**Kick-off: six-axis arm for tending lathes**

Small turning shops buy our lathes from the catalogue and then load them by hand. They have asked for a floor-mounted six-axis robot arm, with a four-station hand, that takes blanks to the lathe and finished parts away. We plan 200 a year at a middle price. Shops will compare it with hiring an operator, so cost matters, but downtime matters more.

What it must do:
- Carry 20 kg on the tool flange, hand and work together.
- Reach 1,400 mm or more from the base axis to the wrist centre.
- Make a full turn about its base, because machines stand on every side, and end that turn on a mechanical stop.
- Turn its three main axes at 150°/s or more and its wrist axes at 350°/s or more, and repeat within ±0.1 mm.
- Hold four steel discs, 105 to 110 mm across and up to 2 kg each, and keep them if the air fails.
- Stay where it is when power goes, and still know its position after the cabinet's cables have been unplugged.
- Work two shifts a day in coolant mist and chips, which must stay out of gears, belts and electrics.
- Weigh 250 kg at most, for a workshop crane.

What it must fit:
- Floor anchors: four M16 on a 260 mm square.
- Tool face: ISO 9409-1-40-4-M6.
- Our separate control cabinet, on three-phase 200 V and 5 kW.
- Shop air at 6 bar, through a G3/8 port.

We have milling, turning, a gantry machine, sheet metal, welding, printing and an assembly hall. Regular suppliers cover iron and light-alloy foundries, forging, moulding, extrusion, gears, heat treatment, grinding, rubber, electronics and coating.

**Design reasoning**

## What 20 kg at full stretch asks

I choose links of 150 mm out to the shoulder, 710 mm to the elbow, a 220 mm elbow offset and 680 mm to the wrist. Reach is 150 + 710 + √(220² + 680²) = 1,575 mm. The flange lies 110 mm past the wrist centre, so the load hangs 710 + √(220² + 790²) = 1,530 mm from the shoulder. It asks 20 × 9.81 × 1.53 = 300 N m there. The links' own weight asks about twice as much again, so the shoulder sets the size of the machine.

Two shifts a day mean that weight must stay within rated torque. Peak torque is for starts and stops.

## Main choices

| Question | Chosen | Alternative | Why it loses |
|---|---|---|---|
| Shoulder | plain 3 kW drive | add a balancer | about 925 N m is needed and 1,000 is rated; a balancer adds a linkage beside the arm |
| Motors of axes 5 and 6 | across the forearm, with belts | behind the elbow, with nested shafts | two nested shafts and their bearings would have to fit the roll reducer's 30 mm bore; moving the motors back saves only 9.81 × (1.6 × 0.41 + 1.2 × 0.49) = 12 N m at the elbow |
| Air to the hand | conduit outside | through the wrist | eight tubes and a lead make a 17 mm bundle, and the flange reducer has a solid input shaft |
| Base stop | leans 11° each way | fixed | a 39.5 mm head and a 40 mm dog at radius 137.5 would cost about 33° of the turn |

The elbow offset comes from packing. The gear lid of axis 4 reaches 117 mm below the roll axis, and the hood over motor 3 stands 101 mm above the elbow axis. That makes 218 mm, so 220 just fits.

## Six drives

| Axis | Drive | Weight asks, N m | Rated / peak, N m | Speed |
|---|---|---|---|---|
| 1 | 2 kW, gears and hollow cycloidal, 122.5:1 | 0 | 620 / 1,870 | 197°/s |
| 2 | 3 kW, cycloidal, 141:1 | 925 | 1,000 / 2,500 | 175°/s |
| 3 | 2 kW, cycloidal, 126:1 | 323 | 412 / 1,029 | 187°/s |
| 4 | 400 W, gears and hollow cycloidal, 81:1 | 30 | 82 / 245 | 400°/s |
| 5 | 400 W, belt and strain wave, 80:1 | 30 | 44 / 96 | 400°/s |
| 6 | 200 W, belt, mitre gears and strain wave, 50:1 | 3 | 21 / 44 | 600°/s |

The weights on axes 2 to 5 are estimates, to be tested. Axis 6 sees two discs on neighbouring stations: 2 × 9.81 × 0.118 × √2 = 3.3 N m. The fastest motor is that of axis 4, at 400 × 81 / 6 = 5,400 rpm.

At peak, the belt of axis 5 carries 96 / (80 × 0.8) = 1.5 N m. On a 19.1 mm pitch radius that is 79 N, to be checked against the maker's rating for a 9 mm belt at 400 × 80 / 6 = 5,333 rpm.

Each reducer's own output bearing carries the next link. Only the wrist gets a second support, a thin ball bearing in the fork's right cheek. Its cap has play and finds the true axis before it is tightened.

## Iron below the elbow, aluminium above

The lower arm is a box about 138 by 95 mm, with 8 to 10 mm walls over most of its length. At its first 48 mm opening, the shoulder's peak gives 2,500,000 N mm / 136,000 mm³, about 18 MPa, where even soft ductile iron, EN-GJS-350-22, yields at 220 and endures about 110 at a notch. Stiffness governs, not strength: aluminium in the same section would bend 170 / 70 = 2.4 times as far. Beyond the elbow, mass costs shoulder torque, so those castings are aluminium.

Twelve M10 screws hold the arm to its reducer. At 38 kN each, friction carries 12 × 38,000 × 0.15 × 0.052 = 3,560 N m against 2,500.

| Pieces | Material | Process |
|---|---|---|
| Base, turret, lower arm | ductile iron | sand cast, milled |
| Elbow housing, forearm tube, fork, wrist body | A356, heat-treated | sand cast, milled |
| Belt covers, hatch, cable cover | A356 | sand cast, milled |
| Gear lid, cross plate, fingers | 6061-T6 | milled |
| Adapter, bearing cap, pulleys | 6061-T6 | turned; pulley grooves milled |
| Spur gears | 16MnCr5 | turned, hobbed, hardened, ground |
| Trunnion, tool flange, cable tubes | C45 | turned; the tubes' seal tracks hardened and ground |
| Cross shaft | 42CrMo4 | turned, ground |
| Valve box wall, top and lid, hub cover, buffer plate | DC01 sheet | laser cut; wall rolled and welded |
| Box floor | 6061-T6 plate | laser cut, drilled |
| Connector plate, motor plates | S235 | laser cut, tapped |
| Swing stop; stop dog | S355; C45 | laser cut; sawn |
| Gaskets | NBR | laser cut |
| Cable liner | PA12 | powder printed |
| Two circuit boards | FR4 | etched, soldered |

At 200 a year, sand patterns pay and dies don't. The castings need 1.2° of draft and 3 mm of stock on machined faces. The fork's seats for the bend reducer and the bearing cap are bored in line in one pass.

Motors, reducers, bearings, seals, belts, mitre gears, grippers, valves, plugs and conduit fittings are bought.

## Stops that end each swing

A dog under the turret meets the leaning stop one degree past each half turn. The drive's peak puts 1,870 / 0.1375 = 13.6 kN on it, and it should stay straight to about 16 kN. Polyurethane buffers end axes 2 and 3.

## Four discs in one hand

Four three-jaw grippers stand 118 mm from the flange's axis. The finger steps sit at radius 54 mm and move 3 mm each way, so they span 102 to 114 mm. With 110 N a jaw and friction of 0.15, a disc is held by 3 × 110 × 0.15 = 50 N against its 20 N weight. Gripping springs and a non-return valve keep the hold without air. But in a hand that points outward at full stretch, a disc sits 0.25 m past the wrist centre and 1.82 m from the base axis. There the base's 197°/s pulls at it with 2 × 3.44² × 1.82 = 43 N, and the bend's 400°/s adds 2 × 6.98² × 0.25 = 24 N. Those 67 N beat the grip even before coolant or an emergency stop. Before release the grippers need stronger springs and pistons, sized for a wet disc in an emergency stop from such a move without air; they will make the hand heavier.

The loaded hand weighs about 5 + 8 = 13 kg.

## Leads and air through moving joints

Bundles of 25 and 22 mm rise through a 52 mm tube on axis 1, after a slack turn inside the base. The arm's bundle loops round the shoulder and climbs inside the arm. Three conduits then cross the elbow.

The leads of motors 5 and 6 lie in a slack coil in the forearm tube. Over 1.2 m, 200° of roll is about 170° a metre. The hand's conduit keeps its slack in the valve box, as 420° of turn at radius 106 mm.

A board behind the connector plate carries two lithium cells that keep the encoders counting when the cabinet is unplugged.

Left open, the lower arm's three 48 mm holes, a gap of about 10 mm above its hatch and the 1 to 4 mm between cable cover and gear lid would let coolant and chips in to the leads. Rubber plugs close the holes, and a rubber cap in the elbow hub's bore closes the gap above the hatch. Plugs, cap, hatch and hub cover all sit on metal as cast, which they can't fit closely everywhere, so each is set in sealant. A bead of sealant fills the gap at the gear lid, and is cut when the cover comes off.

## Assembly and service

The turret goes onto the base with its reducer, then motors 1 and 2 and the lower arm follow. The elbow is built on the bench and screwed on, then the tube, fork, wrist and belts. Covers, valve box and hand come last.

The fork's screws go in through its empty motor bay. Each motor's lead draws out by itself, because its contacts release from the socket or from their plug on the battery board. Slotted motor plates set belt tension under the screwed covers. Downtime isn't shown yet: the change of a motor, a belt and a lead must be timed before release.

## Check against the brief

| Target | Verdict |
|---|---|
| 20 kg on the flange | to be tested; by estimate the shoulder has 8% in hand with the load at the flange face |
| Reach 1,400 mm | met, 1,575 mm |
| Full turn, with a stop | met, ±180° and stops at ±181° |
| 150 and 350°/s | met by the drive ratings, 175 and 400°/s at the slowest axes |
| ±0.1 mm | to be tested |
| Four discs, 105 to 110 mm, 2 kg | size met; missed for grip, as 50 N is too little at full speed; grip in coolant, in fast moves and on springs alone to be tested |
| Holds without power | a spring brake on every motor, acting through a belt on axes 5 and 6; to be tested |
| Position kept unplugged | provided by the cells; to be tested |
| Two shifts | by estimate weight is within rated torque, at the shoulder by only 8%; if the weighed links and the load together ask more than 1,000 N m, it needs a balancer or a stronger drive; life to be tested |
| Coolant and chips | gears and belts sealed, to be tested; missed for electrics |
| 250 kg | met by estimate, 215 kg |
| M16 on 260 mm; ISO tool face; G3/8 air at 6 bar | met: four 18 mm holes on a 260 mm square; four M6 on a 40 mm circle in the face of a 50 mm pilot; a G3/8 inlet and 6 bar grippers |
| 200 V, 5 kW | voltage met; the motors add up to 8 kW, so the controller must hold their joint draw to 5 kW, which may slow the cycle; the cycle's draw is to be tested |
| 200 a year, middle price | processes suit the volume; not costed, so whether the price is a middle one must be worked out from suppliers' quotes |

Weak spots I accept:
- The valve box has an open 44 mm grommet round a 28 mm conduit, which slides in it, and a 1.2 mm gap along two sides of its floor, which drains the box. Mist and chips can enter by both, so before release the valves and their board must themselves be sealed to IP67, which costs more. A sealed manifold that suits the box, and the sealing of the board and its plugs, have yet to be worked out.
- 20 kg may sit at most 44 / (20 × 9.81) − 0.110 = 0.114 m ahead of the flange, less the wrist's own share.
- An emergency stop of the shoulder tilts the base reducer with about 2,900 N m. That is over its 2,450 running limit and under its 4,900 emergency limit. Ordinary starts and stops must keep to the running limit, so in them the controller has to hold the shoulder to about 2,500 − (2,900 − 2,450) = 2,050 N m.
- A full-speed run into the base stop bends it, and it is then renewed. The buffers take teaching speed only. A faster arm could break past them and strike someone, so an arm runs in a shop only behind a fence with an interlocked gate, whose switch opens the stop circuit. Even then a disc's far edge comes no further than 1,575 + √(261² + 173²) = 1,888 mm from the base axis. The fence is 2 m high and stands at least 2.1 m from that axis, which leaves 0.2 m for fingers through a 40 mm mesh, and a longer hand moves it out by as much; it takes floor space. At full speed the base carries 860 J, and even its drive's peak needs 2 × 860 / (3.44 × 1,870) = 0.27 s to stop it. In that time a person walks 1.6 × 0.27 = 0.43 m, so a lock holds the gate shut until the arm stands still.
- With this hand and conduit, the controller must hold roll to ±180°, bend to −30 to 105° and the flange to −180 to 120°. These three axes have no mechanical stops.

The model doesn't have two changes yet: it still shows the grippers with 50 N of grip, and valves and a board that aren't sealed to IP67. The fence belongs to each shop's cell and isn't drawn.

design.py (build123d, millimetres) builds the pieces and their assembly, and ends with product, the parts list, where each made piece names the folder of its shop programs. Its other words: bodies: what moves as one, the first standing still; joins: how the copies of a body hold; joints: a tree, each at 0 in the pose drawn; stops: copies that meet at the end of a range; couples: gears, screws, belts and cables; followers: pushed along until they touch; cables: drawn only; order: each copy with the way it comes from, and how far; show: about six seconds of the product at work; stands: false if it is held, hung or bolted down; mounted: what a wall, door or bench holds; pushed: stays until it is moved on; yearly: how many are made in a year; spec: the ratings, loads, sizes and flows of such a product; drives: what moves each axis; tools: tool points with their payload. Part 1 of 5:

FILE: design.py
"""A six-axis industrial arm for 20 kg, with a four-station hand for tending lathes."""

import math
from dataclasses import dataclass, replace
from functools import cache

from build123d import *


# ---------------------------------------------------------------- axes
SHOULDER_OUT, SHOULDER_UP = 150, 480
ARM_LENGTH, ELBOW_OFFSET, FOREARM_LENGTH, FLANGE_OUT = 710, 220, 680, 110
HEADING, LEAN, PITCH, BEND, SPIN = 198, 26.5, 11, 88, 33
BASE_FRONT = 270  # the heading at which axis 1 reads zero

# In each link's frame x points forward, y to the robot's left and z up.
GROUND = Location()
TURRET = Rot(0, 0, HEADING)
ARM = TURRET * Pos(SHOULDER_OUT, 0, SHOULDER_UP) * Rot(0, -LEAN, 0)
ELBOW = ARM * Pos(0, 0, ARM_LENGTH) * Rot(0, LEAN - PITCH, 0)
FOREARM = ELBOW * Pos(0, 0, ELBOW_OFFSET)
WRIST = FOREARM * Pos(FOREARM_LENGTH, 0, 0) * Rot(0, BEND, 0)
HAND = WRIST * Plane.YZ.location * Rot(0, 0, SPIN)  # z points out of the flange
UP, DOWN, LEFT, RIGHT, FRONT, BACK = (0, 0, 1), (0, 0, -1), (0, 1, 0), (0, -1, 0), (1, 0, 0), (-1, 0, 0)

# ---------------------------------------------------------------- shop sizes
DRAFT, STOCK, PRINT = 1.2, 3, 30  # castings: degrees, machining stock, length of a core print
FIT, LEAD_IN, SPIGOT = 0.04, 0.5, 4  # play of a pilot, its chamfer, and how deep a carrier sits in its link
TIGHT, FLOAT = 0.015, 0.5  # bearings: the mean of m5 on a shaft or M7 in a housing, and the end room of a ring that floats in H7
CORD, CORD_WIDTH, CORD_DEPTH = 2, 2.6, 1.5  # O-rings and their grooves
THIN_CORD = (1.5, 2, 1.1)  # the same, where a ring of screws stands close round the groove
GASKET, GASKET_SET = 1.5, 1.2  # rubber sheet, and what the screws squeeze it to
PITCHES = {3: 0.5, 4: 0.7, 5: 0.8, 6: 1, 8: 1.25, 10: 1.5, 12: 1.75, 16: 2, 25: 1.5, 32: 1.5}  # the last two are conduit threads
CLEARANCE = {3: 3.4, 4: 4.5, 5: 5.5, 6: 6.6, 8: 9, 10: 11, 12: 13.5, 16: 18}
COUNTERBORE = {4: 8, 5: 10, 6: 11, 8: 15, 10: 18, 12: 20, 16: 32}
HEADS = {3: (5.5, 2.5), 4: (7, 3), 5: (8.5, 4), 6: (10, 5), 8: (13, 6), 10: (16, 8), 12: (18, 10), 16: (24, 14)}  # across, key


# ---------------------------------------------------------------- drawing aids
def on(way, x=0, y=0, z=0, side=None):
    """The plane through a point that looks the given way."""
    return Plane((x, y, z), x_dir=side or (LEFT if way[0] else FRONT), z_dir=way)


def back(plane, z=0):
    """The plane z further on, looking the other way."""
    return Plane(plane.origin + plane.z_dir * z, x_dir=plane.x_dir, z_dir=-plane.z_dir)


def polar(radius, angle):
    return radius * math.cos(math.radians(angle)), radius * math.sin(math.radians(angle))


def outward(angle, radius, z):
    """The plane that looks away from the z axis; its y points up."""
    return Plane((*polar(radius, angle), z), x_dir=(*polar(1, angle + 90), 0), z_dir=(*polar(1, angle), 0))


def ring(circle, count, start=0):
    return tuple(polar(circle / 2, start + 360 * k / count) for k in range(count))


def corners(length, width):
    return tuple((u * length / 2, v * width / 2) for u, v in ((1, 1), (-1, 1), (-1, -1), (1, -1)))


def mirrored(spots):
    return tuple((u, -v) for u, v in spots)


CENTRE = ((0, 0),)


def outline(*points):
    """A polygon; a third number rounds that corner."""
    with BuildSketch() as sketch:
        Polygon(*[p[:2] for p in points], align=None)
        for u, v, radius in (p for p in points if len(p) > 2):
            fillet(sketch.vertices().sort_by_distance((u, v, 0))[0], radius)
    return sketch.sketch


def oblong(u0, u1, v0, v1, radius):
    return outline((u0, v0, radius), (u1, v0, radius), (u1, v1, radius), (u0, v1, radius))


def centred(length, width, radius=0):
    return outline(*((u, v, radius) if radius else (u, v) for u, v in corners(length, width)))


def spun(*points, at=Plane.XY):
    """A half section of (radius, z) points, revolved about the normal of a plane."""
    with BuildPart() as part:
        revolve(Plane.XZ * outline(*points), Axis.Z)
    return part.part.moved(at.location)


def drafted(sketch, y0, y1, parting=0, edge=0):
    """A side outline (x, z), drawn out with draft to both sides of the parting; edge rounds its two rims."""
    plane = Plane.XZ.offset(-parting)
    halves = []
    for y in (y0, y1):
        if y != parting:
            with BuildPart() as half:
                extrude(plane * sketch, abs(y - parting), taper=DRAFT)
                if edge:
                    fillet(half.faces().sort_by(Axis.Y)[0].edges(), edge)
            halves.append(half.part if y < parting else half.part.mirror(plane))
    with BuildPart() as part:
        add(halves)
    return part.part


def eased(rows, count):
    """Rows of sizes at even steps of the first size, on curves that pass through the given rows and never overshoot them."""
    rates = [[(v - u) / (b[0] - a[0]) for u, v in zip(a, b)] for a, b in zip(rows, rows[1:])]
    slopes = [rates[0], *([2 * p * q / (p + q) if p * q > 0 else 0 for p, q in zip(a, b)] for a, b in zip(rates, rates[1:])), rates[-1]]
    for level in (rows[0][0] + (rows[-1][0] - rows[0][0]) * n / (count - 1) for n in range(count)):
        k = sum(row[0] < level for row in rows[1:-1])
        h = rows[k + 1][0] - rows[k][0]
        t = (level - rows[k][0]) / h
        yield [(1 - t) ** 2 * ((1 + 2 * t) * a + t * h * p) + t * t * ((3 - 2 * t) * b + (t - 1) * h * q) for a, b, p, q in zip(rows[k], rows[k + 1], slopes[k], slopes[k + 1])]


@dataclass(frozen=True)
class Round:
    """A turned shape along z: steps of (diameter, z at which the step ends), outside and inside."""

    start: float
    outside: tuple
    inside: tuple = ()
    chamfer: float = LEAD_IN
    cone: tuple = ()  # length and tip diameter of a lead-in at the end, for a lip seal

    def points(self):
        def side(steps):
            levels = [self.start, *(z for _, z in steps)]
            return [p for (d, z), before in zip(steps, levels) for p in ((d / 2, before), (d / 2, z))]

        sharp = [Vector(p) for p in side(self.outside) + side(self.inside or ((0, self.outside[-1][1]),))[::-1]]
        points = []
        for k, (a, b, c) in enumerate(zip(sharp[-1:] + sharp, sharp, sharp[1:] + sharp[:1])):
            size = min(self.chamfer, 0.4 * (a - b).length, 0.4 * (c - b).length)
            drilled = k >= 2 * len(self.outside) and b.X < 4
            broken = size and not drilled and (b - a).cross(c - b).Z > 0
            if self.cone and k == 2 * len(self.outside) - 1:
                points += [b - Vector(0, self.cone[0]), Vector(self.cone[1] / 2, b.Y)]
            else:
                points += [b + (a - b).normalized() * size, b + (c - b).normalized() * size] if broken else [b]
        return [(p.X, p.Y) for p in points]

    def section(self):
        return Plane.XZ * outline(*self.points())


@dataclass(frozen=True)
class Holes:
    """Like holes under a face. kind: drill, ream or tap. sunk: height of the head's counterbore over the face."""

    face: Plane
    spots: tuple
    d: float
    depth: float
    kind: str = "drill"
    through: bool = True
    sink: float = 0
    sunk: float = 0
    above: float = 0  # how far cast or curved metal may stand over the face
    run_on: float = 1  # how far the drill goes past the reamer in a blind hole
    tip: float = 140  # the angle of the drill's point

    @property
    def drilled(self):
        """Diameter and full depth of the drill."""
        if self.kind == "tap":
            return round(self.d - PITCHES[self.d] + 0.01, 1), self.depth + 2.5 * PITCHES[self.d] * (not self.through)
        return self.d - 0.2 * (self.kind == "ream"), self.depth + self.run_on * (self.kind == "ream" and not self.through)

    def places(self):
        return [self.face.location * Pos(u, v) for u, v in self.spots]

    def tools(self):
        top, r, (core, deep) = self.sunk or self.above, self.d / 2, self.drilled
        mouth = [(self.sink / 2, top), (self.sink / 2, 0), (r, 0)] if self.sunk else [(r, top)]
        run_on = [(core / 2, -self.depth), (core / 2, -deep)] if deep > self.depth else []
        tip = 0 if self.through else core / 2 / math.tan(math.radians(self.tip / 2))
        tool = spun((0, top), *mouth, (r, -self.depth), *run_on, (0, -deep - tip))
        return [tool.moved(place) for place in self.places()]

    def threads(self):
        ends = [(tuple(p.position), tuple((p * Pos(0, 0, -self.depth)).position)) for p in self.places()]
        return [{"male": False, "d": self.d, "pitch": PITCHES[self.d], "from": a, "to": b} for a, b in ends]


def tapped(face, spots, m, depth, through=False, **more):
    return Holes(face, spots, m, depth, "tap", through, **more)


def clear(seat, spots, m, grip, sunk=0):
    """Clearance holes under the face on which the heads bear."""
    return Holes(seat, spots, CLEARANCE[m], grip, sink=COUNTERBORE[m] if sunk else 0, sunk=sunk)


def reamed(face, spots, d, depth, through=False, **more):
    return Holes(face, spots, d, depth, "ream", through, **more)


@dataclass(frozen=True)
class Bore:
    """A milled seat: steps of (diameter, depth, lead-in) under a face."""

    face: Plane
    steps: tuple
    above: float = 0

    def tools(self):
        points, level = [(0, self.above)], 0
        for d, depth, lead in self.steps:
            if len(points) == 1 and self.above:
                points.append((d / 2 + lead, self.above))
            points += [(d / 2 + lead, -level), (d / 2, -level - lead)] if lead else [(d / 2, -level)] * (len(points) != 2 or not self.above)
            points.append((d / 2, -depth))
            level = depth
        return [spun(*points, (0, -level), at=self.face)]


@dataclass(frozen=True)
class Pocket:
    """A milled rectangle over its floor."""

    face: Plane
    length: float
    width: float
    radius: float
    above: float

    def tools(self):
        return [extrude(self.face * oblong(-self.length / 2, self.length / 2, -self.width / 2, self.width / 2, self.radius), self.above, mode=Mode.PRIVATE)]


@dataclass(frozen=True)
class Groove:
    """A turned groove about z, from the diameter of its mouth to that of its floor."""

    mouth: float
    floor: float
    z0: float
    z1: float

    def tools(self):
        clear_of = self.mouth + math.copysign(1, self.mouth - self.floor)
        return [spun((clear_of / 2, self.z0), (self.floor / 2, self.z0), (self.floor / 2, self.z1), (clear_of / 2, self.z1))]


@dataclass(frozen=True)
class Key:
    """A parallel key, DIN 6885 form A, that lies on the -x side of a shaft."""

    shaft: float
    side: float
    sunk: float
    length: float

    def seat(self, z):
        """The keyseat in the shaft, with its middle at z."""
        return Pocket(on(BACK, self.sunk - self.shaft / 2, 0, z), self.side, self.length, self.side / 2 - 0.01, self.side)

    @property
    def reach(self):
        """How far the hub's keyway goes from the axis."""
        return self.shaft / 2 + self.side - self.sunk + 0.3


@dataclass(frozen=True)
class Flat:
    """A face that is milled right across."""

    face: Plane

    def tools(self):
        return Pocket(self.face, 2000, 2000, 1, 50).tools()


def machine(*cuts):
    """Takes these features out of the piece that is being built."""
    for cut in cuts:
        add(cut.tools(), mode=Mode.SUBTRACT)


@dataclass(frozen=True)
class Fold:
    """A square fold that leaves a panel toward an angle, at a distance from the panel's origin."""

    toward: float
    at: float
    width: float
    leg: float
    folds: tuple = ()
    up: bool = True
    shift: float = 0

    def root(self):
        return Rot(0, 0, self.toward) * Pos(self.at, self.shift)

    def panel(self, t, r):
        return self.root() * (Pos(r + t, 0, r + t) * Rot(0, -90, 0) if self.up else Pos(r, 0, -r) * Rot(0, 90, 0))


def fold(place, folds, t, r):
    """Adds bends and legs to the panel at this place in the piece that is being built."""
    for f in folds:
        edge = place * f.root() * Plane.YZ.location * outline((-f.width / 2, 0), (f.width / 2, 0), (f.width / 2, t), (-f.width / 2, t))
        hinge = Axis((0, 0, r + t) if f.up else (0, 0, -r), RIGHT if f.up else LEFT).located(place * f.root())
        revolve(edge, hinge, 90)
        panel = place * f.panel(t, r)
        extrude(panel * outline((0, -f.width / 2), (f.leg, -f.width / 2), (f.leg, f.width / 2), (0, f.width / 2)), t)
        fold(panel, f.folds, t, r)


# ---------------------------------------------------------------- bought drives
@dataclass(frozen=True)
class Motor:
    """An AC servo motor: its flange on z = 0, its shaft along +z, its sockets toward +x."""

    name: str
    side: float
    length: float
    pilot: float
    pilot_long: float
    circle: float
    m: int
    flange: float
    shaft: float
    shaft_long: float
    key: tuple  # width, height over the shaft, from, to; none: the shaft has a keyseat, a flat and a shoulder
    brake: float
    cap: float
    power_at: float
    sockets: tuple  # thread and height of the power socket and of the encoder socket
    grams: tuple  # stator, rotor, brake, encoder
    seal: tuple = ()  # the lip seal in the pilot of a motor whose shaft stands in grease: bore, outside, width
    seal_grams: float = 0

    def spots(self):
        return ring(self.circle, 4, 45)

    def screws(self):
        return clear(back(Plane.XY, -self.flange), self.spots(), self.m, self.flange)

    def seat(self, plane, depth, through=False):
        """Pilot bore, O-ring groove and threads for this motor, whose flange lies on the plane."""
        steps = ((self.pilot + 2 * CORD_WIDTH, CORD_DEPTH, 0), (self.pilot, self.pilot_long + 3, LEAD_IN))
        return Bore(back(plane), steps), tapped(back(plane), self.spots(), self.m, depth, through)

    def socket(self, k):
        """The foot of the power socket (0) or of the encoder socket (1)."""
        x, z = ((self.side / 2 - 2, -self.power_at), (self.side / 2 - 2 - self.side / 12, self.cap / 2 - self.length))[k]
        return on(FRONT, x, 0, z, side=LEFT)

    def nose(self):
        """The end of the pilot, looking into the motor."""
        return on(DOWN, z=self.pilot_long)

    def end_thread(self):
        return tapped(on(UP, z=self.shaft_long), CENTRE, 6 if self.shaft > 14 else 5, self.shaft)


# Frames and shafts are catalogue sizes
MOTOR_2KW = Motor("AC servo motor 200 V 2 kW 11 A with 24 V brake and 17-bit absolute encoder", 120, 175, 110, 6, 145, 8, 14, 22, 55, (8, 3, 13, 37), 38, 34, 85, ((28, 16), (16, 14)), (4300, 1500, 1100, 400), (22, 35, 7), 8)
MOTOR_3KW = replace(MOTOR_2KW, name="AC servo motor 200 V 3 kW 18 A with 24 V brake and 17-bit absolute encoder", length=195, power_at=103, grams=(5900, 2100, 1200, 400))
MOTOR_400W = Motor("AC servo motor 200 V 400 W 2.6 A with 24 V brake and 17-bit absolute encoder", 60, 112, 50, 4, 70, 5, 6, 14, 30, (), 26, 22, 50, ((12, 7), (10, 12)), (850, 300, 350, 100))
MOTOR_ROLL = replace(MOTOR_400W, name=MOTOR_400W.name + ", medium inertia, keyed shaft", length=140, key=(5, 2, 8, 24), brake=32, cap=26, power_at=64, grams=(1000, 380, 400, 110), seal=(14, 24, 7), seal_grams=4)
MOTOR_200W = replace(MOTOR_400W, name="AC servo motor 200 V 200 W 1.5 A with 24 V brake and 17-bit absolute encoder", length=97, power_at=35, grams=(560, 190, 350, 100))
SHAFT_FLAT, PULLEY_KEY, MITRE_KEY = 0.5, Key(14, 5, 3, 12), Key(10, 3, 1.8, 10)


@dataclass(frozen=True)
class Reducer:
    """A reducer with its own output bearing: the carrier's face on z = 0, the input toward +z."""

    name: str
    ratio: float
    case: Round
    carrier: Round
    input: Round
    flange: tuple  # z under the heads, z of the seat, pilot diameter, pilot length
    case_spots: tuple
    case_m: int
    carrier_spots: tuple
    carrier_m: int
    dowel: tuple  # spot, diameter
    grams: tuple  # case, carrier, input
    input_spots: tuple = ()  # hollow reducers: the threads that take the centre gear
    input_m: int = 0
    heads_sunk: float = 0
    drain: tuple = ()  # where a grease passage runs through the carrier
    cord: tuple = (CORD, CORD_WIDTH, CORD_DEPTH)  # the O-ring under the case's flange, and its groove

    def input_holes(self):
        return tapped(on(UP, z=self.input.outside[0][1]), self.input_spots, self.input_m, 2.5 * self.input_m)

    def screws(self):
        head, seat = self.flange[:2]
        face = back(Plane.XY, head) if head < seat else Plane.XY.offset(head)
        return clear(face, self.case_spots, self.case_m, abs(seat - head), self.heads_sunk)

    def carrier_holes(self):
        holes = [tapped(back(Plane.XY), self.carrier_spots, self.carrier_m, 2 * self.carrier_m - 1)]
        holes.append(reamed(back(Plane.XY), mirrored(self.dowel[:1]), self.dowel[1], self.dowel[1] + 3))
        thick = self.carrier.inside[0][1]
        return holes + ([Holes(on(UP, z=thick), self.drain, DRAIN, thick)] if self.drain else [])

    def case_seat(self, plane, sunk, depth):
        """Counterbore, O-ring groove, pilot bore and threads for the case."""
        (_, seat, pilot, long), (_, wide, deep) = self.flange, self.cord
        room = ((max(d for d, _ in self.case.outside) + 2, sunk, LEAD_IN),) if sunk else ()
        steps = (*room, (pilot + 2 * wide, sunk + deep, 0), (pilot, sunk + long + 1, LEAD_IN))
        return Bore(back(plane, seat - sunk), steps), tapped(back(plane, seat), self.case_spots, self.case_m, depth)

    def carrier_seat(self, plane, *further):
        """The recess that centres a link on the carrier, and its dowel hole."""
        recess = Bore(plane.offset(SPIGOT), ((round(self.carrier.outside[0][0]), SPIGOT, LEAD_IN), *further))
        return recess, reamed(plane, (self.dowel[0],), self.dowel[1], self.dowel[1] + 2)

    def carrier_screws(self, plane, grip, sunk):
        return clear(back(plane, -grip), self.carrier_spots, self.carrier_m, grip, sunk)


DRAIN, DRAIN_ANGLE, DRAIN_RADIUS = 6, 60, 48  # the grease outlet under reducer 1

# Reducer 1 bears a tilt of 2450 N m in running and 4900 in an emergency stop, where the shoulder's peak torque and the arm's weight make 2900.
# Catalogue sizes of hollow and solid two-stage cycloidal reducers and of flat, sealed strain-wave units
REDUCER_1 = Reducer("hollow cycloidal reducer size 100, 36.75:1", 36.75,
                    Round(7, ((250, 68), (199 - FIT, 75)), ((168.2, 75),)),
                    Round(0, ((168 - FIT, 74),), ((62, 40), (112.2, 74))),
                    Round(41, ((112, 84), (66 - FIT, 89)), ((62, 89),)),
                    (20, 68, 199, 7), ring(228, 14)[:7] + ring(228, 14)[8:], 10, ring(139, 9), 12, (polar(69.5, 180), 10), (9500, 8500, 1500), ring(98, 6), 6, 13, (polar(DRAIN_RADIUS, DRAIN_ANGLE),))
REDUCER_2 = Reducer("cycloidal reducer size 100, 141:1, with input gear", 141,
                    Round(6, ((160, 24), (189, 50), (160 - FIT, 60), (150, 80)), ((140.2, 80),)),
                    Round(0, ((140 - FIT, 80),), ((24.2, 59.5), (38, 80))),
                    Round(16, ((24, 60), (36, 118)), ((6.6, 71), (22 + FIT, 118))),
                    (24, 50, 160, 10), ring(174, 16), 8, ring(104, 12, 15), 10, (polar(52, 180), 8), (5400, 8000, 500), cord=THIN_CORD)
REDUCER_3 = Reducer("cycloidal reducer size 42, 126:1, with input gear", 126,
                    Round(6, ((130, 18), (159, 40), (130 - FIT, 50), (120, 65)), ((112.2, 65),)),
                    Round(0, ((112 - FIT, 65),), ((24.2, 23.5), (38, 65))),
                    Round(9, ((24, 24), (36, 78)), ((6.6, 31), (22 + FIT, 78))),
                    (18, 40, 130, 10), ring(145, 16), 6, ring(84, 9), 8, (polar(42, 180), 6), (2500, 3500, 300))
REDUCER_4 = Reducer("hollow cycloidal reducer size 10, 27:1", 27,
                    Round(6, ((110, 16), (147, 36), (110 - FIT, 44), (104, 56)), ((96.2, 56),)),
                    Round(0, ((96 - FIT, 56),), ((30, 28), (62.2, 56))),
                    Round(29, ((62, 64), (34 - FIT, 68)), ((30, 68),)),
                    (16, 36, 110, 8), ring(135, 8, 22.5), 6, ring(70, 6, 30), 8, (polar(35, 0), 6), (2100, 2100, 400), ring(53, 6), 4)
REDUCER_5 = Reducer("strain wave reducer size 20, 80:1, with crossed-roller bearing and input shaft", 80,
                    Round(6, ((72 - FIT, 20), (93, 28), (60, 32)), ((54.2, 24), (17.1, 32))),
                    Round(0, ((54 - FIT, 23),), ((0, 14), (40.2, 23))),
                    Round(15, ((40, 23), (17, 33), (PULLEY_KEY.shaft - FIT, 50))),
                    (28, 20, 72, 6), ring(83, 12, 15), 4, ring(42, 6, 30), 6, (polar(21, 0), 4), (480, 300, 120))
REDUCER_6 = Reducer("strain wave reducer size 17, 50:1, with crossed-roller bearing and input shaft", 50,
                    Round(11, ((65, 22), (82, 30), (44 - FIT, 50)), ((48.2, 27), (12.1, 50))),
                    Round(0, ((66 - FIT, 10), (48, 26)), ((0, 14), (34.2, 26))),
                    Round(15, ((34, 26), (12, 66), (MITRE_KEY.shaft - FIT, 84))),
                    (22, 30, 44, 20), ring(74, 8, 22.5), 4, ring(58, 6), 4, (polar(29, 30), 4), (380, 260, 100))

# Where the carriers' faces lie, along their axes
CARRIER_1, CARRIER_2, CARRIER_3, CARRIER_4, CARRIER_5, CARRIER_6 = 206, -76, -44, 122, 30, 96
AXIS_1 = on(UP, z=CARRIER_1)
AXIS_2, AXIS_2_ARM = on(LEFT, SHOULDER_OUT, CARRIER_2, SHOULDER_UP), on(LEFT, y=CARRIER_2)
AXIS_3, AXIS_3_ARM = on(LEFT, y=CARRIER_3), on(LEFT, 0, CARRIER_3, ARM_LENGTH)
AXIS_4, AXIS_4_FOREARM = on(BACK, CARRIER_4, 0, ELBOW_OFFSET), on(BACK, CARRIER_4)
AXIS_5, AXIS_5_WRIST = on(LEFT, FOREARM_LENGTH, CARRIER_5), on(LEFT, y=CARRIER_5)
AXIS_6, AXIS_6_HAND = on(BACK, CARRIER_6), on(DOWN, z=CARRIER_6)


@dataclass(frozen=True)
class Gear:
    """Spur teeth, 20 degrees, between two heights."""

    module: float
    teeth: int
    z0: float
    z1: float
    backlash: float = 0.04

    @property
    def tip(self):
        return self.module * (self.teeth + 2)


# Gear stages and belts
# A gear shop grinds the flanks after hardening, to DIN 3962 grade 6; the programs end with the hobbed teeth at their finished size
PINION_1, WHEEL_1 = Gear(2, 24, 83, 103), Gear(2, 80, 0, 18)
PINION_4, WHEEL_4 = Gear(1.5, 28, 21, 37), Gear(1.5, 84, 0, 14)
CENTRES_1, CENTRES_4 = (a.module * (a.teeth + b.teeth) / 2 for a, b in ((PINION_1, WHEEL_1), (PINION_4, WHEEL_4)))
BELT_PITCH, BELT_TOOTH, BELT_WIDTH, BELT_BACK, BELT_5, BELT_6, PULLEY_TEETH = 5, 3.05, 9, 1.7, 660, 500, 24
SPAN_5, SPAN_6 = ((length - PULLEY_TEETH * BELT_PITCH) / 2 for length in (BELT_5, BELT_6))

# Where the motors' flanges lie
MOTOR_1_UP, MOTOR_2_LEFT, MOTOR_3_LEFT, MOTOR_4_OUT, MOTOR_LEDGE = 392, 50, 42, 22, 50
MOTOR_1 = on(DOWN, -CENTRES_1, 0, MOTOR_1_UP, side=BACK)
MOTOR_2 = on(RIGHT, SHOULDER_OUT, MOTOR_2_LEFT, SHOULDER_UP, side=UP)
MOTOR_3 = on(RIGHT, y=MOTOR_3_LEFT, side=DOWN)
MOTOR_4 = on(FRONT, MOTOR_4_OUT, 0, ELBOW_OFFSET - CENTRES_4, side=LEFT)
MOTOR_5 = on(LEFT, FOREARM_LENGTH - SPAN_5, MOTOR_LEDGE, side=BACK)
MOTOR_6 = on(RIGHT, FOREARM_LENGTH - SPAN_6, -MOTOR_LEDGE, side=FRONT)

# Bearings and lip seals: bore, outside, width, and for a bearing the inner ring's land and the reach of its balls
BEARING_6815, BEARING_6808, BEARING_6902 = (75, 95, 10, 81, 81.4), (40, 52, 7, 43.6, 44), (15, 28, 7, 19.2, 19.6)
BEARING_6908 = (40, 62, 12, 47, 47.4)
SEAL_1, SEAL_4, SEAL_6 = (60, 75, 8), (28, 38, 7), (15, 24, 7)

# Stops and zeros. A pin, or a gauge with two pins, drops into a pair of holes across each joint when the axis reads zero
BUFFER, BUFFER_LONG, BUFFER_GRIP = 38, 26, 12
ZERO_PIN, SMALL_ZERO_PIN, ZERO_1, ZERO_2, ZERO_5 = 6, 4, 134, 119, 51  # the pins, and their radii on axes 1, 2 and 5
ZERO_1_ANGLE = 70
# A steel stop leans to and fro in a slot of the base, and a dog under the turret meets it from either side, so that axis 1 makes a full turn and a degree more each way.
# It stays straight up to 16 kN, where the drive's peak gives 13.6. A run at full speed with 20 kg, 860 J, bends it 32 mm over the slot's edge at 24 to 30 kN, and it is then renewed
DOG_ANGLE, DOG, DOG_LOW, DOG_UP, DOG_TOP = -80, (40, 20), 236, 310, 328
STOP_ANGLE, STOP_RADIUS, STOP_THICK, STOP_SWING, STOP_ROOM, STOP_PIN = BASE_FRONT - 180 + DOG_ANGLE, 130, 15, 11, 41, (20, 30, 16, 22)
STOP_SILL, STOP_UP, STOP_EDGE, STOP_TOP = 21, 48, 140, 267  # heights of the slot's end, the pin, the slot's edge and the stop's head

# ---------------------------------------------------------------- base
FOOT, FOOT_THICK, ANCHORS, BARREL, BASE_WALL = 300, 18, 260, 298, 11
BASE_TOP, BASE_DECK = CARRIER_1 + SPIGOT, 26
PANEL, PANEL_UP, WINDOW = (184, 150, 5), 100, (156, 122)  # the connector plate at the back
PANEL_FACE = on(LEFT, 0, FOOT / 2, PANEL_UP, side=BACK)
PANEL_SPOTS = corners(PANEL[0] - 14, PANEL[1] - 14)
COLLAR_1, COLLAR_4 = 66, 34  # each cable tube has a stepped collar, whose O-ring seals against the carrier and holds the tube
TUBE_1 = Round(-20, ((SEAL_1[0] - FIT, -3), (COLLAR_1 + 2 * CORD_WIDTH, -CORD_DEPTH), (COLLAR_1, -0.2), (SEAL_1[0], 132)), ((52, 132),), cone=(5.5, 56))  # DIN 3760 lead-in

ANCHOR_HOLES = clear(on(UP, z=FOOT_THICK), corners(ANCHORS, ANCHORS), 16, FOOT_THICK)
BASE_SCREWS = REDUCER_1.carrier_screws(AXIS_1, 20, sunk=4)
JACKING_HOLES = tapped(AXIS_1, ring(96, 4, 45), 8, BASE_DECK - SPIGOT, through=True)
STOP_FACE, STOP_PIN_DEEP, STOP_WALL, STOP_BOSS = outward(STOP_ANGLE, STOP_RADIUS, STOP_UP), STOP_PIN[1] - STOP_THICK - 1, 12, 38
STOP_CUTS = (Pocket(outward(STOP_ANGLE, STOP_RADIUS, (STOP_SILL + STOP_EDGE + 12) / 2), 2 * STOP_ROOM, STOP_EDGE + 12 - STOP_SILL, 10, 21), Bore(STOP_FACE, ((STOP_PIN[0], STOP_PIN_DEEP, LEAD_IN),)),
             tapped(STOP_FACE.offset(-STOP_PIN_DEEP), CENTRE, STOP_PIN[2], STOP_BOSS - STOP_PIN_DEEP, through=True))
BASE_ZERO = reamed(on(UP, z=BASE_TOP), (polar(ZERO_1, BASE_FRONT + ZERO_1_ANGLE),), ZERO_PIN, 12)
# Old grease leaves under reducer 1, by a drilling to a plug at the back
DRAIN_RING, DRAIN_FACE = 8, outward(DRAIN_ANGLE, 144, CARRIER_1 - 10)
DRAIN_SEAT = Bore(on(UP, *REDUCER_1.drain[0], CARRIER_1), ((DRAIN_RING + 2 * CORD_WIDTH, CORD_DEPTH, 0),))
DRAIN_HOLES = (Holes(AXIS_1, REDUCER_1.drain, DRAIN, 10, through=False), Holes(DRAIN_FACE, CENTRE, 8.5, 152 - DRAIN_RADIUS, through=False, above=2, tip=118), tapped(DRAIN_FACE, CENTRE, 10, 14, above=2))
BASE_CUTS = (Flat(on(DOWN)), Flat(on(UP, z=BASE_TOP)),
             *REDUCER_1.carrier_seat(AXIS_1, (COLLAR_1 + 2 * CORD_WIDTH + 0.4, SPIGOT + 3, 0), (SEAL_1[0], BASE_DECK + 1, LEAD_IN)),
             BASE_SCREWS, JACKING_HOLES, ANCHOR_HOLES, *STOP_CUTS, BASE_ZERO, DRAIN_SEAT, *DRAIN_HOLES, tapped(PANEL_FACE, PANEL_SPOTS, 5, 10))


@cache
def base_outside():
    foot = Plane.XY.offset(-STOCK) * oblong(-FOOT / 2, FOOT / 2, -FOOT / 2, FOOT / 2, 12)
    with BuildPart() as blend:
        add(spun((0, 2), (BARREL / 2 + 9, 2), (BARREL / 2 + 9, FOOT_THICK), (BARREL / 2 - 0.2, FOOT_THICK, 8), (BARREL / 2 - 1.2, FOOT_THICK + 16), (0, FOOT_THICK + 16)))
        extrude(foot, 60, taper=DRAFT, mode=Mode.INTERSECT)
    with BuildPart() as base:
        with BuildSketch(Plane.XY.offset(-STOCK)):
            Circle(BARREL / 2)
        extrude(amount=BASE_TOP + 2 * STOCK, taper=DRAFT)
        fillet(base.edges().group_by(Axis.Z)[-1], 6)
        extrude(foot, FOOT_THICK + STOCK, taper=DRAFT)
        add(blend.part)
        # the cheeks of the swing stop, the slot between them, and the flat that lets the stop bend
        turned, cheek, slot = Rot(0, 0, STOP_ANGLE), STOP_ROOM + 6, STOP_ROOM - 2 * STOCK
        extrude(turned * Pos(0, 0, -STOCK) * outline((100, -80), (124, -80), (FOOT / 2 + 1, -cheek, 10), (FOOT / 2 + 1, cheek, 10), (124, 80), (100, 80)), STOP_EDGE + 2 * STOCK, taper=DRAFT)
        extrude(turned * Pos(0, 0, STOP_SILL + STOCK) * oblong(STOP_RADIUS + 2 * STOCK, FOOT, -slot, slot, 4), STOP_EDGE, taper=-DRAFT, mode=Mode.SUBTRACT)
        extrude(turned * Pos(0, 0, STOP_EDGE) * oblong(STOP_RADIUS - 2, FOOT, -90, 90, 4), BASE_TOP, taper=-DRAFT, mode=Mode.SUBTRACT)
        extrude(Plane.XY.offset(-STOCK) * oblong(-PANEL[0] / 2 - 8, PANEL[0] / 2 + 8, 100, FOOT / 2 + 12, 6), PANEL_UP + PANEL[1] / 2 + 10, taper=DRAFT)
    return base.part


@cache
def base_core():
    """The hollow, less the wall and the boss behind the swing stop, the cable hole, and the window with the face round it."""
    inside, ceiling = BARREL / 2 - BASE_WALL, BASE_TOP - BASE_DECK
    with BuildPart() as core:
        add(spun((0, -PRINT), (inside, -PRINT), (inside - 5, ceiling, 12), (27, ceiling), (26, BASE_TOP + PRINT), (0, BASE_TOP + PRINT)))
        extrude(STOP_FACE.offset(-STOP_WALL) * oblong(-90, 90, -STOP_UP - STOCK, BASE_TOP, 1), 40, mode=Mode.SUBTRACT)
        add(spun((0, -STOP_BOSS), (16, -STOP_BOSS, 3), (22, 1 - STOP_WALL), (0, 1 - STOP_WALL), at=STOP_FACE), mode=Mode.SUBTRACT)
        extrude(PANEL_FACE.offset(5) * oblong(-WINDOW[0] / 2, WINDOW[0] / 2, -WINDOW[1] / 2, WINDOW[1] / 2, 6), -60)
        extrude(PANEL_FACE * oblong(-PANEL[0] / 2 - 14, PANEL[0] / 2 + 14, -PANEL_UP - 12, PANEL[1] / 2 + 16, 3), PRINT)
    return core.part


def make_base():
    with BuildPart() as base:
        add(base_outside())
        add(base_core(), mode=Mode.SUBTRACT)
        machine(*BASE_CUTS)
    return base.part


# ---------------------------------------------------------------- turret
DECK_LOW, DECK_TOP, DECK_HALF, DECK_CORNER = CARRIER_1 + REDUCER_1.flange[1], 330, 127, 64
SIDE_PAD, TOWER_BACK, TOWER_HALF = 144, -170, 66
DRUM, DRUM_END, DRUM_NOSE, DRUM_RIM, DRUM_PAD, MOTOR_WELL = 108, -68, 92, 62, 592, 168
GEAR_1_UP = CARRIER_1 + REDUCER_1.input.outside[0][1]
BEARING_1_UP = GEAR_1_UP + 27
SEAL_1_UP = BEARING_1_UP + BEARING_6815[2] + FLOAT + 1
SEAL_BOSS, MOUTH = 345, 64
PINION_SEAT = 331.5  # a bearing just over the teeth carries the pinion of axis 1

EYE_HOLE = tapped(on(UP, 186, -38, DRUM_PAD - 2), CENTRE, 8, 15, sink=22, sunk=4)  # this eye lifts the turret with its two reducers, 75 kg, and no more
TURRET_GREASE = (tapped(on(UP, 20, 74, DECK_TOP - 3), CENTRE, 8, 12, through=True, sink=14, sunk=5),  # the inlet of axis 1 and the outlet of axis 2
                 tapped(on(UP, SHOULDER_OUT - 12, -4, DRUM_PAD - 3), CENTRE, 8, 36, through=True, sink=14, sunk=5))
SIDE_HOLES = tapped(on(LEFT, -30, SIDE_PAD, DECK_LOW + 22), ((-54, 0), (0, 0), (54, 0)), 8, 12)
BUTTRESS = SIDE_PAD - 18
BUTTRESS_HOLES = tapped(on(LEFT, -35, BUTTRESS, 344), ((0, -6), (0, 6)), 5, 9)


@dataclass(frozen=True)
class Clamp:
    """A lined P-clip, as wide as its bundle of leads. Its screw is at the origin, and the leads run along y."""

    bore: float

    @property
    def centre(self):
        return self.bore / 2 + 7, 0, self.bore / 2 + 3.5


# The harness to the arm is clamped on the one place of the deck that the lower arm never sweeps, the leads of motors 1 and 2 on the buttress
HARNESS, LEADS = Clamp(25), Clamp(22)
HARNESS_SPLAY, HARNESS_SLANT = 25, 15  # the deck's clamp points back, and the harness enters the hub aslant, which opens its loop round the shoulder
HARNESS_HOLE = tapped(on(UP, 61, -108, DECK_TOP - 4), CENTRE, 5, 10, sink=22, sunk=4)
LEADS_HOLE = tapped(on(UP, -48, 98, MOTOR_1_UP + 1), CENTRE, 5, 10, sink=22, sunk=5)
CLAMP_HOLES = Holes(on(DOWN, z=DECK_LOW), ((0, 114), (0, -114), (50, -104)), 9, DECK_TOP - DECK_LOW)  # for the fixture
TURRET_ZEROS = (reamed(on(DOWN, z=DECK_LOW), (polar(ZERO_1, -ZERO_1_ANGLE),), ZERO_PIN, DECK_TOP - DECK_LOW, through=True),
                reamed(on(RIGHT, SHOULDER_OUT, DRUM_END + 2, SHOULDER_UP - ZERO_2), CENTRE, ZERO_PIN, 12))
DOG_FACE = outward(DOG_ANGLE, STOP_RADIUS, DOG_UP)  # the slot's walls take the blow, and the screw keeps the dog in it
DOG_CUTS = (Pocket(outward(DOG_ANGLE, STOP_RADIUS, (DECK_LOW + DECK_TOP) / 2), DOG[0] + 0.2, 80, 10, DOG[1] + 2), tapped(DOG_FACE, CENTRE, 12, 24))
# A buffer on the deck's far corner takes the lower arm's front face, one degree past the shoulder's range
PAD, PAD_LONG, PAD_STUD, PAD_AT, PAD_TILT = 32, 16, 13, (118, -103, 332), 30
PAD_FACE = Plane(PAD_AT, x_dir=LEFT, z_dir=(polar(1, PAD_TILT)[0], 0, polar(1, PAD_TILT)[1]))
PAD_CUTS = (Pocket(PAD_FACE.shift_origin(Vector(PAD_AT) + (0, -8, 0)), PAD + 20, 70, 1, 20), tapped(PAD_FACE, CENTRE, 8, PAD_STUD + 2))
TURRET_CUTS = (Flat(on(DOWN, z=DECK_LOW)), *REDUCER_1.case_seat(AXIS_1, 0, 20),
               Bore(on(DOWN, z=BEARING_1_UP), ((BEARING_6815[1], BEARING_6815[2] + FLOAT, LEAD_IN), (86, SEAL_1_UP - BEARING_1_UP, 0),
                                               (SEAL_1[1], SEAL_1_UP + SEAL_1[2] - BEARING_1_UP, LEAD_IN), (MOUTH, SEAL_BOSS - BEARING_1_UP + 1, 0))),
               Pocket(on(UP, -CENTRES_1 - 9, 0, MOTOR_1_UP), 150, 150, 10, 8), *MOTOR_2KW.seat(MOTOR_1, 18),
               Bore(on(UP, -CENTRES_1, 0, PINION_SEAT + STOCK), ((BEARING_6908[1] + 6, STOCK, 0), (BEARING_6908[1], 21, LEAD_IN))),
               Bore(on(RIGHT, SHOULDER_OUT, DRUM_END, SHOULDER_UP).offset(STOCK + 1), ((2 * DRUM + 30, STOCK + 1, 0),)),
               *REDUCER_2.case_seat(AXIS_2, CARRIER_2 + REDUCER_2.flange[1] - DRUM_END, 16),
               Bore(back(MOTOR_2, MOTOR_2_LEFT - DRUM_RIM - 1), ((MOTOR_WELL, DRUM_RIM + 1 - MOTOR_2_LEFT, 0),)), *MOTOR_3KW.seat(MOTOR_2, 18),
               Flat(on(LEFT, y=SIDE_PAD)), SIDE_HOLES, BUTTRESS_HOLES, CLAMP_HOLES, HARNESS_HOLE, LEADS_HOLE, EYE_HOLE, *TURRET_GREASE, *TURRET_ZEROS, *DOG_CUTS, *PAD_CUTS)


@cache
def turret_outside():
    low, a, b, saddle = DECK_LOW - 6, DECK_HALF, DECK_CORNER, SEAL_BOSS - 3
    dog_boss = [(*tuple(DOG_FACE.from_local_coords((side * (DOG[0] / 2 + 22), 0, DOG[1])))[:2], 4) for side in (-1, 1)]
    pad_low, pad_high = (PAD_FACE.from_local_coords((0, v, STOCK + 2)) for v in (-7, PAD / 2 + 4))
    with BuildPart() as deck:
        extrude(Plane.XY.offset(low - 5) * outline((a, 0), (a - 2, b, 8), (b, a, 8), (56, SIDE_PAD + STOCK, 4), (-90, SIDE_PAD + STOCK, 4), (-96, 112, 6), (-150, 58, 10),
                                                   (-152, 0), (-150, -58, 10), (-82, -a, 10), (-32, -a, 6), *dog_boss, (90, -a), (a - 2, -92, 8)), 80)
        add(drafted(oblong(-200, 200, low, DECK_TOP, 1), -a - 40, SIDE_PAD + 10), mode=Mode.INTERSECT)
        # a ramp that lets the lower arm lean right back
        extrude(Plane.XZ.offset(83) * outline((-12, DECK_TOP + 2), (-140, DECK_TOP + 2), (-140, DECK_LOW)), 80, taper=-DRAFT, mode=Mode.SUBTRACT)
    with BuildPart() as turret:
        add(deck.part)
        # the tower of motor 1, its buttress with a notch and a lug, and the boss of the seal
        add(drafted(outline((-146, low + 10), (-6, low + 10), (-6, MOTOR_1_UP + 5, 6), (TOWER_BACK, MOTOR_1_UP + 5, 6), (TOWER_BACK, 368, 10), (-146, 336, 10)), -TOWER_HALF, TOWER_HALF, edge=4))
        add(drafted(oblong(-90, -8, DECK_TOP - 20, MOTOR_1_UP + 4.5, 6), 0, BUTTRESS, edge=4))
        extrude(on(LEFT, -84, BUTTRESS + 1, 360) * oblong(-14, 14, -15, 15, 4), -17, taper=5, mode=Mode.SUBTRACT)
        add(drafted(oblong(-26, 2, MOTOR_1_UP - 14, MOTOR_1_UP + 5.5, 4), 0, BUTTRESS + 3))
        # the two ledges that take the arm's buffers, one degree past the shoulder's range, and the boss of the forward buffer
        add(drafted(oblong(-35, -5, MOTOR_1_UP - 24, MOTOR_1_UP + 11.5, 3), -80, 0))
        add(drafted(oblong(-20, 28, DECK_TOP - 10, 371, 3), -80, 0))
        add(drafted(outline((90, 304), (pad_low.X, 304), (pad_low.X, pad_low.Z, 3), (pad_high.X, pad_high.Z, 3), (102, pad_high.Z, 4), (90, DECK_TOP - 6)), PAD_AT[1] - PAD / 2 - 2, 0))
        add(spun((0, DECK_TOP - 10), (58, DECK_TOP - 10), (50, SEAL_BOSS, 4), (0, SEAL_BOSS)))
        # the shoulder drum with its lifting pad
        add(spun((0, DRUM_END - STOCK), (DRUM - 1.6, DRUM_END - STOCK), (DRUM, 0), (DRUM - 0.4, 14, 80), (DRUM_NOSE, DRUM_RIM, 3), (0, DRUM_RIM),
                 at=on(LEFT, SHOULDER_OUT, 0, SHOULDER_UP)))
        add(drafted(oblong(104, 202, 540, DRUM_PAD, 4), DRUM_END + 2, 8, edge=3))
        # the neck: a web between a gusseted rear flange and a raked wall, blended into a saddle that thickens the gear room's roof
        add(drafted(outline((24, DECK_TOP - 10), (a - 6, DECK_TOP - 10), (a - 6, 338), (140, 356), (130, 360), (a - 16, saddle, 14), (24, saddle, 6)), DRUM_END + 4, DRUM_RIM - 3))
        add(drafted(outline((56, DECK_TOP - 10), (a - 10, DECK_TOP - 10), (a - 10, 336), (204, 398), (204, 450), (56, 450)), -18, 16))
        add(drafted(outline((34, DECK_TOP - 10), (88, DECK_TOP - 10), (88, saddle - 1), (70, saddle + 1, 12), (70, 440), (48, 440), (48, SEAL_BOSS + 1, 10), (34, SEAL_BOSS - 1)), -20, 42, edge=3))
        loft([Plane.XZ.offset(y) * outline((x0, DECK_TOP - 10), (x1, DECK_TOP - 10), (x1 - 6, z, 5), (x0 + 1, z, 5)) for y, x0, x1, z in ((17, 49, 80, 368), (44, 50, 78, saddle - 2))], ruled=True)
        add(drafted(outline((a - 16, DECK_TOP - 8), (a - 3, DECK_TOP - 8), (a - 1, 334, 6), (212, 394, 6), (212, 440), (198, 440), (198, 416, 6), (a - 16, 341, 6)), DRUM_END + 2, DRUM_RIM - 1))
    return turret.part


@cache
def turret_cores():
    """The gear room of axis 1, and the room of reducer 2."""
    with BuildPart() as gear_room:
        add(spun((0, DECK_LOW - PRINT), (91, DECK_LOW - PRINT), (89, BEARING_1_UP, 5), (44, BEARING_1_UP), (43, SEAL_1_UP - 4), (29, SEAL_1_UP - 4), (29, SEAL_BOSS),
                 (40, SEAL_BOSS), (42, MOTOR_1_UP + PRINT), (0, MOTOR_1_UP + PRINT)))
        add(spun((0, GEAR_1_UP - 4), (32, GEAR_1_UP - 4, 3), (32, BEARING_1_UP - 3), (28, BEARING_1_UP - 3), (28, PINION_SEAT + STOCK), (36, PINION_SEAT + STOCK, 2), (50, 356, 6),
                 (52, MOTOR_1_UP + PRINT), (0, MOTOR_1_UP + PRINT), at=on(UP, -CENTRES_1)))
    seat = CARRIER_2 + REDUCER_2.flange[1] - STOCK
    drum_room = spun((0, DRUM_END - PRINT), (93, DRUM_END - PRINT), (92, seat), (77.5, seat), (77, 10, 6), (52, 26, 6), (52, MOTOR_2_LEFT + STOCK),
                     (MOTOR_WELL / 2 - STOCK, MOTOR_2_LEFT + STOCK), (MOTOR_WELL / 2 - STOCK, DRUM_RIM + PRINT), (0, DRUM_RIM + PRINT),
                     at=on(LEFT, SHOULDER_OUT, 0, SHOULDER_UP))
    return gear_room.part, drum_room


def make_turret():
    with BuildPart() as turret:
        add(turret_outside())
        add(turret_cores(), mode=Mode.SUBTRACT)
        machine(*TURRET_CUTS)
    return turret.part


STOP_HOLE = Holes(on(UP, z=STOP_THICK), CENTRE, STOP_PIN[0] + 0.5, STOP_THICK)

def stop_outline():
    """It stands on the origin. At full swing its shoulder lies flat on the slot's wall, and its head flat on the dog. It tapers, so that it bends over a length."""
    slope, slant = math.tan(math.radians(STOP_SWING)), math.cos(math.radians(STOP_SWING))
    shoulder, head = STOP_ROOM / slant, (DOG[0] / 2 + (STOP_RADIUS + STOP_THICK / 2) * math.radians(1)) / slant
    eye, neck, edge, top = 22, 14, STOP_EDGE - STOP_UP + 8, STOP_TOP - STOP_UP
    half = [(eye, -eye, eye - 2), *((shoulder - slope * v, v, 30) for v in (edge - 24, edge)), (neck, (neck + head) / slope, 30), (slope * top - head, top, 3)]
    return outline(*half, *((-u, v, r) for u, v, r in half[::-1]))


def make_swing_stop():
    return make_sheet(Plane.XY, stop_outline(), STOP_THICK, cuts=(STOP_HOLE,))


DOG_SCREW = clear(on(UP, z=DOG[1]), CENTRE, 12, DOG[1])


def make_stop_dog():
    with BuildPart() as dog:
        with BuildSketch(Plane.XZ.offset(DOG_UP - DOG_TOP)):
            Rectangle(*DOG, align=(Align.CENTER, Align.MIN))
        extrude(amount=DOG_TOP - DOG_LOW)
        machine(DOG_SCREW)
    return dog.part


# ---------------------------------------------------------------- lower arm
ARM_NEAR, ARM_FAR, ARM_PARTING, ARM_WALL = -85, -180, -112, 8
ARM_HALF, ARM_TOP_HALF, HUB_2, HUB_2_BACK, HUB_3, HUB_3_BACK = 70, 65, 114, 84, 80, -72
PORTS, PORT, PORT_FIRST, PORT_PITCH = 3, 48, 240, 132
GLAND, SMALL_GLAND = 32, 25  # the threads of the conduit fittings
SLOPE_FROM, SLOPE_TO = (ARM_FAR, 552), (HUB_3_BACK, 716)
SLOPE = Plane((0, (SLOPE_FROM[0] + SLOPE_TO[0]) / 2, (SLOPE_FROM[1] + SLOPE_TO[1]) / 2), x_dir=FRONT, z_dir=(0, SLOPE_FROM[1] - SLOPE_TO[1], SLOPE_TO[0] - SLOPE_FROM[0]))
HATCH, HATCH_HIGH, HATCH_WALL, HATCH_SPOTS = (128, 192), 15, 4.5, corners(116, 132)
HUB_COVER, HUB_COVER_SPOTS = 148, ring(138, 4, 45)
HUB_COVER_THREADS = (tapped(on(RIGHT, y=ARM_FAR), HUB_COVER_SPOTS[:2], 4, ARM_WALL, through=True), tapped(on(RIGHT, y=ARM_FAR), HUB_COVER_SPOTS[2:], 4, 8))
MARK, MARK_SIDES = 126, (ARM_PARTING - 6, -78)  # the lug under the shoulder hub, which takes the zero pin
BUFFER_SPOTS, BUFFER_SEAT, BUFFER_THREAD = ((6, 180), (-38, 156)), ARM_NEAR + 3, 22
# A buffer on the elbow runs between two lugs on the arm's upper hub. Angles count from the arm's axis toward the front
ELBOW_PEG_ANGLE, ELBOW_PEG_RADIUS, ELBOW_PEG_SEAT, ELBOW_STOPS, LUG_RADIUS, LUG_TOP, LUG_CUTTER = 30, 110, -47, (-145.3, 91), 118, -51, 12
LUG_FACES = tuple(ELBOW_PEG_ANGLE + end + math.copysign(math.degrees(math.asin(BUFFER / 2 / ELBOW_PEG_RADIUS)), end) for end in ELBOW_STOPS)


def lug_plane(angle, y):
    """Its x runs out from the elbow's axis along a lug's face."""
    z, x = polar(1, angle)
    return on(LEFT, 0, y, ARM_LENGTH, side=(x, 0, z))


def lug_face(angle):
    plane = lug_plane(angle, ELBOW_PEG_SEAT - BUFFER_LONG - 3)
    return Pocket(plane.shift_origin(plane.from_local_coords((HUB_3 + 27, -math.copysign(LUG_CUTTER / 2, angle)))), 50, LUG_CUTTER, LUG_CUTTER / 2 - 0.01, 30)


HUB_RING_2, HUB_RING_3 = 78, 62  # O-rings between the carriers and the arm, inside the screws
# Twelve M10 at 38 kN hold 3560 N m by friction, against the shoulder's peak of 2500. Their seats are sunk in a raised pad
SHOULDER_SCREWS, SHOULDER_PAD = REDUCER_2.carrier_screws(AXIS_2_ARM, 19, sunk=5), 66
ELBOW_SCREWS = REDUCER_3.carrier_screws(AXIS_3_ARM, 16, sunk=5)
ARM_GREASE = tuple(tapped(axis.offset(-7), ((-16, 0), (16, 0)), 8, depth, through=True) for axis, depth in ((AXIS_2_ARM, 15), (AXIS_3_ARM, 11)))
BUFFER_HOLES = tapped(on(LEFT, y=BUFFER_SEAT), tuple((x, -z) for x, z in BUFFER_SPOTS), 12, BUFFER_THREAD, through=True)
SIDE_PORT = tapped(on(LEFT, -12, ARM_NEAR, 590), CENTRE, GLAND, ARM_WALL + 1, through=True)  # so that the hood's corners pass its conduit
ARM_CLAMP_HOLE = tapped(on(LEFT, -14, ARM_FAR + ARM_WALL, PORT_FIRST), CENTRE, 5, ARM_WALL, through=True)  # a driver reaches it through the first opening
ARM_ZEROS = (reamed(on(LEFT, 0, MARK_SIDES[1], -ZERO_2), CENTRE, ZERO_PIN, MARK_SIDES[1] - MARK_SIDES[0], through=True),
             reamed(on(BACK, 2 - HUB_3, CARRIER_3 - 4, ARM_LENGTH), CENTRE, SMALL_ZERO_PIN, 7, above=2, run_on=0))
LUG_CUTS = tuple(lug_face(angle) for angle in LUG_FACES)
# Rubber plugs close the three openings. A rubber cap over the elbow's screws closes the hub's bore, and the hatch's upper edge presses on it.
# Plugs, cap, hatch and hub cover sit on metal as cast, and are set in sealant, which is left undrawn
PORT_PLUG = Round(-ARM_WALL, ((PORT + 0.4, 0), (PORT + 6, 2)))
HUB_CAP, HUB_CAP_AT = Round(0, ((106.6, 8.4),), ((0, 4.8), (100, 8.4))), HUB_3_BACK - 1.4
ARM_CUTS = (Bore(AXIS_2_ARM.offset(SPIGOT + STOCK + 1), ((2 * HUB_2 + 4, STOCK + 1, 0),)),
            *REDUCER_2.carrier_seat(AXIS_2_ARM, (HUB_RING_2 + 2 * CORD_WIDTH, SPIGOT + CORD_DEPTH, 0)), SHOULDER_SCREWS, Flat(AXIS_3_ARM.offset(SPIGOT)),
            *REDUCER_3.carrier_seat(AXIS_3_ARM, (HUB_RING_3 + 2 * CORD_WIDTH, SPIGOT + CORD_DEPTH, 0)), ELBOW_SCREWS, *ARM_GREASE, BUFFER_HOLES, ARM_CLAMP_HOLE, *ARM_ZEROS, *LUG_CUTS,
            *HUB_COVER_THREADS, tapped(SLOPE, HATCH_SPOTS, 4, 8), SIDE_PORT, Flat(on(DOWN, z=-MARK)))


@cache
def arm_outside():
    face_2, face_3 = CARRIER_2 + SPIGOT + STOCK, CARRIER_3 + SPIGOT + STOCK
    with BuildSketch() as side:
        add(outline((HUB_2_BACK, 0), (HUB_2_BACK, 60, 120), (ARM_HALF, 135, 200), (ARM_TOP_HALF, ARM_LENGTH + 10, 14),
                    (-ARM_TOP_HALF, ARM_LENGTH + 10, 14), (-ARM_HALF, 135, 200), (-HUB_2_BACK, 60, 120), (-HUB_2_BACK, 0)))
        Circle(HUB_2_BACK)
    with BuildPart() as arm:
        add(drafted(side.sketch, ARM_FAR, ARM_NEAR, ARM_PARTING, edge=8))
        add(spun((0, face_2 - 14), (34, face_2 - 14, 3), (38, face_2), (HUB_2 - 4, face_2), (HUB_2 - 3.5, -90), (HUB_2 - 0.5, -94), (HUB_2, ARM_PARTING), (HUB_2 - 0.6, -136, 24),
                 (HUB_2_BACK - 10, ARM_FAR + 4), (0, ARM_FAR + 4), at=on(LEFT)))
        add(spun((0, face_3 - 14), (26, face_3 - 14, 3), (30, face_3), (HUB_3 - 1.6, face_3), (HUB_3, ARM_PARTING), (HUB_3 - 1, ARM_PARTING - 40), (0, ARM_PARTING - 40), at=on(LEFT, z=ARM_LENGTH)))
        add(drafted(oblong(-9, 9, -MARK - STOCK, -100, 2), *MARK_SIDES, ARM_PARTING))
        for angle in LUG_FACES:
            points = ((60, -4), (LUG_RADIUS, -2, 3), (LUG_RADIUS, 9, 8), (LUG_RADIUS - 6, 22), (60, 32))
            lug = outline(*((*polar(r, 90 - angle - math.copysign(1, angle) * more), *corner) for r, more, *corner in points[::int(math.copysign(1, -angle))]))
            add(drafted(Pos(0, ARM_LENGTH) * lug, ARM_PARTING, LUG_TOP, ARM_PARTING))
        for x, z in BUFFER_SPOTS:
            add(spun((0, ARM_NEAR - 4), (BUFFER / 2 + 4, ARM_NEAR - 4), (BUFFER / 2, BUFFER_SEAT), (0, BUFFER_SEAT), at=on(LEFT, x, 0, z)))
    return arm.part


@cache
def arm_core():
    """The box's hollow and both screw wells. Its prints form the ports and the slope behind the elbow."""
    near, far, floor_2, floor_3 = ARM_NEAR - ARM_WALL, ARM_FAR + ARM_WALL, CARRIER_2 - SHOULDER_SCREWS.depth - STOCK, CARRIER_3 - 18
    with BuildPart() as core:
        add(drafted(outline((ARM_HALF - 6, 10, 10), (ARM_HALF - 9, 135), (ARM_TOP_HALF - 8, 480), (ARM_TOP_HALF - 14, 550), (ARM_TOP_HALF - 14, ARM_LENGTH, 10),
                            (14 - ARM_TOP_HALF, ARM_LENGTH, 10), (14 - ARM_TOP_HALF, 550), (8 - ARM_TOP_HALF, 480), (9 - ARM_HALF, 135), (6 - ARM_HALF, 10, 10)), far, near, ARM_PARTING, edge=5))
        for x, z in BUFFER_SPOTS:
            add(spun((0, BUFFER_SEAT - BUFFER_THREAD), (13, BUFFER_SEAT - BUFFER_THREAD, 2), (17, near + 1), (0, near + 1), at=on(LEFT, x, 0, z)), mode=Mode.SUBTRACT)
        add(spun((0, floor_2), (SHOULDER_PAD, floor_2), (SHOULDER_PAD + 16, near + 1), (0, near + 1), at=on(LEFT)), mode=Mode.SUBTRACT)
        add(spun((0, floor_2), (HUB_2 - 13, floor_2, 6), (HUB_2 - 12, -131, 14), (62, ARM_FAR + 16, 4), (62, ARM_FAR - PRINT), (0, ARM_FAR - PRINT), at=on(LEFT)))
        add(spun((0, floor_3), (53, floor_3, 3), (55, -130), (0, -130), at=on(LEFT, z=ARM_LENGTH)))
        for k in range(PORTS):
            add(spun((0, near - 8), (PORT / 2 + 0.3, near - 8), (PORT / 2 - 0.3, ARM_NEAR + 20), (0, ARM_NEAR + 20), at=on(LEFT, z=PORT_FIRST + k * PORT_PITCH)))
        extrude(on(RIGHT, y=far + 2) * oblong(15 - ARM_TOP_HALF, ARM_TOP_HALF - 15, SLOPE_FROM[1] + 5, SLOPE_FROM[1] + 40, 4), ARM_WALL + 4)
        run = (SLOPE_TO[1] - SLOPE_FROM[1]) / (SLOPE_TO[0] - SLOPE_FROM[0])
        extrude(Plane.YZ * outline((ARM_FAR - 10, SLOPE_FROM[1] - 10 * run), SLOPE_TO, (HUB_3_BACK, ARM_LENGTH + HUB_3 + 20), (ARM_FAR - 10, ARM_LENGTH + HUB_3 + 20)), HUB_3 + 20, both=True)
    return core.part


def make_lower_arm():
    with BuildPart() as arm:
        add(arm_outside())
        add(arm_core(), mode=Mode.SUBTRACT)
        machine(*ARM_CUTS)
    return arm.part


# The hatch is the domed lid on the slope behind the elbow, with the ways out for the conduits of the wrist and of motor 3
HATCH_HOLES = clear(on(UP, z=5), HATCH_SPOTS, 4, 5, sunk=HATCH_HIGH)
HATCH_PORT, HATCH_SMALL_PORT = (tapped(on(UP, *spot, HATCH_HIGH), CENTRE, m, 10, through=True) for spot, m in (((0, 0), GLAND), ((-30, -34), SMALL_GLAND)))
HATCH_CUTS = (Flat(on(DOWN)), HATCH_HOLES, HATCH_PORT, HATCH_SMALL_PORT)


@cache
def hatch_outside():
    with BuildPart() as hatch:
        extrude(Plane.XY.offset(-STOCK) * centred(HATCH[0] + 1, HATCH[1] + 1, 16), HATCH_HIGH + STOCK, taper=8)
        fillet(hatch.edges().group_by(Axis.Z)[-1], 7)
    return hatch.part
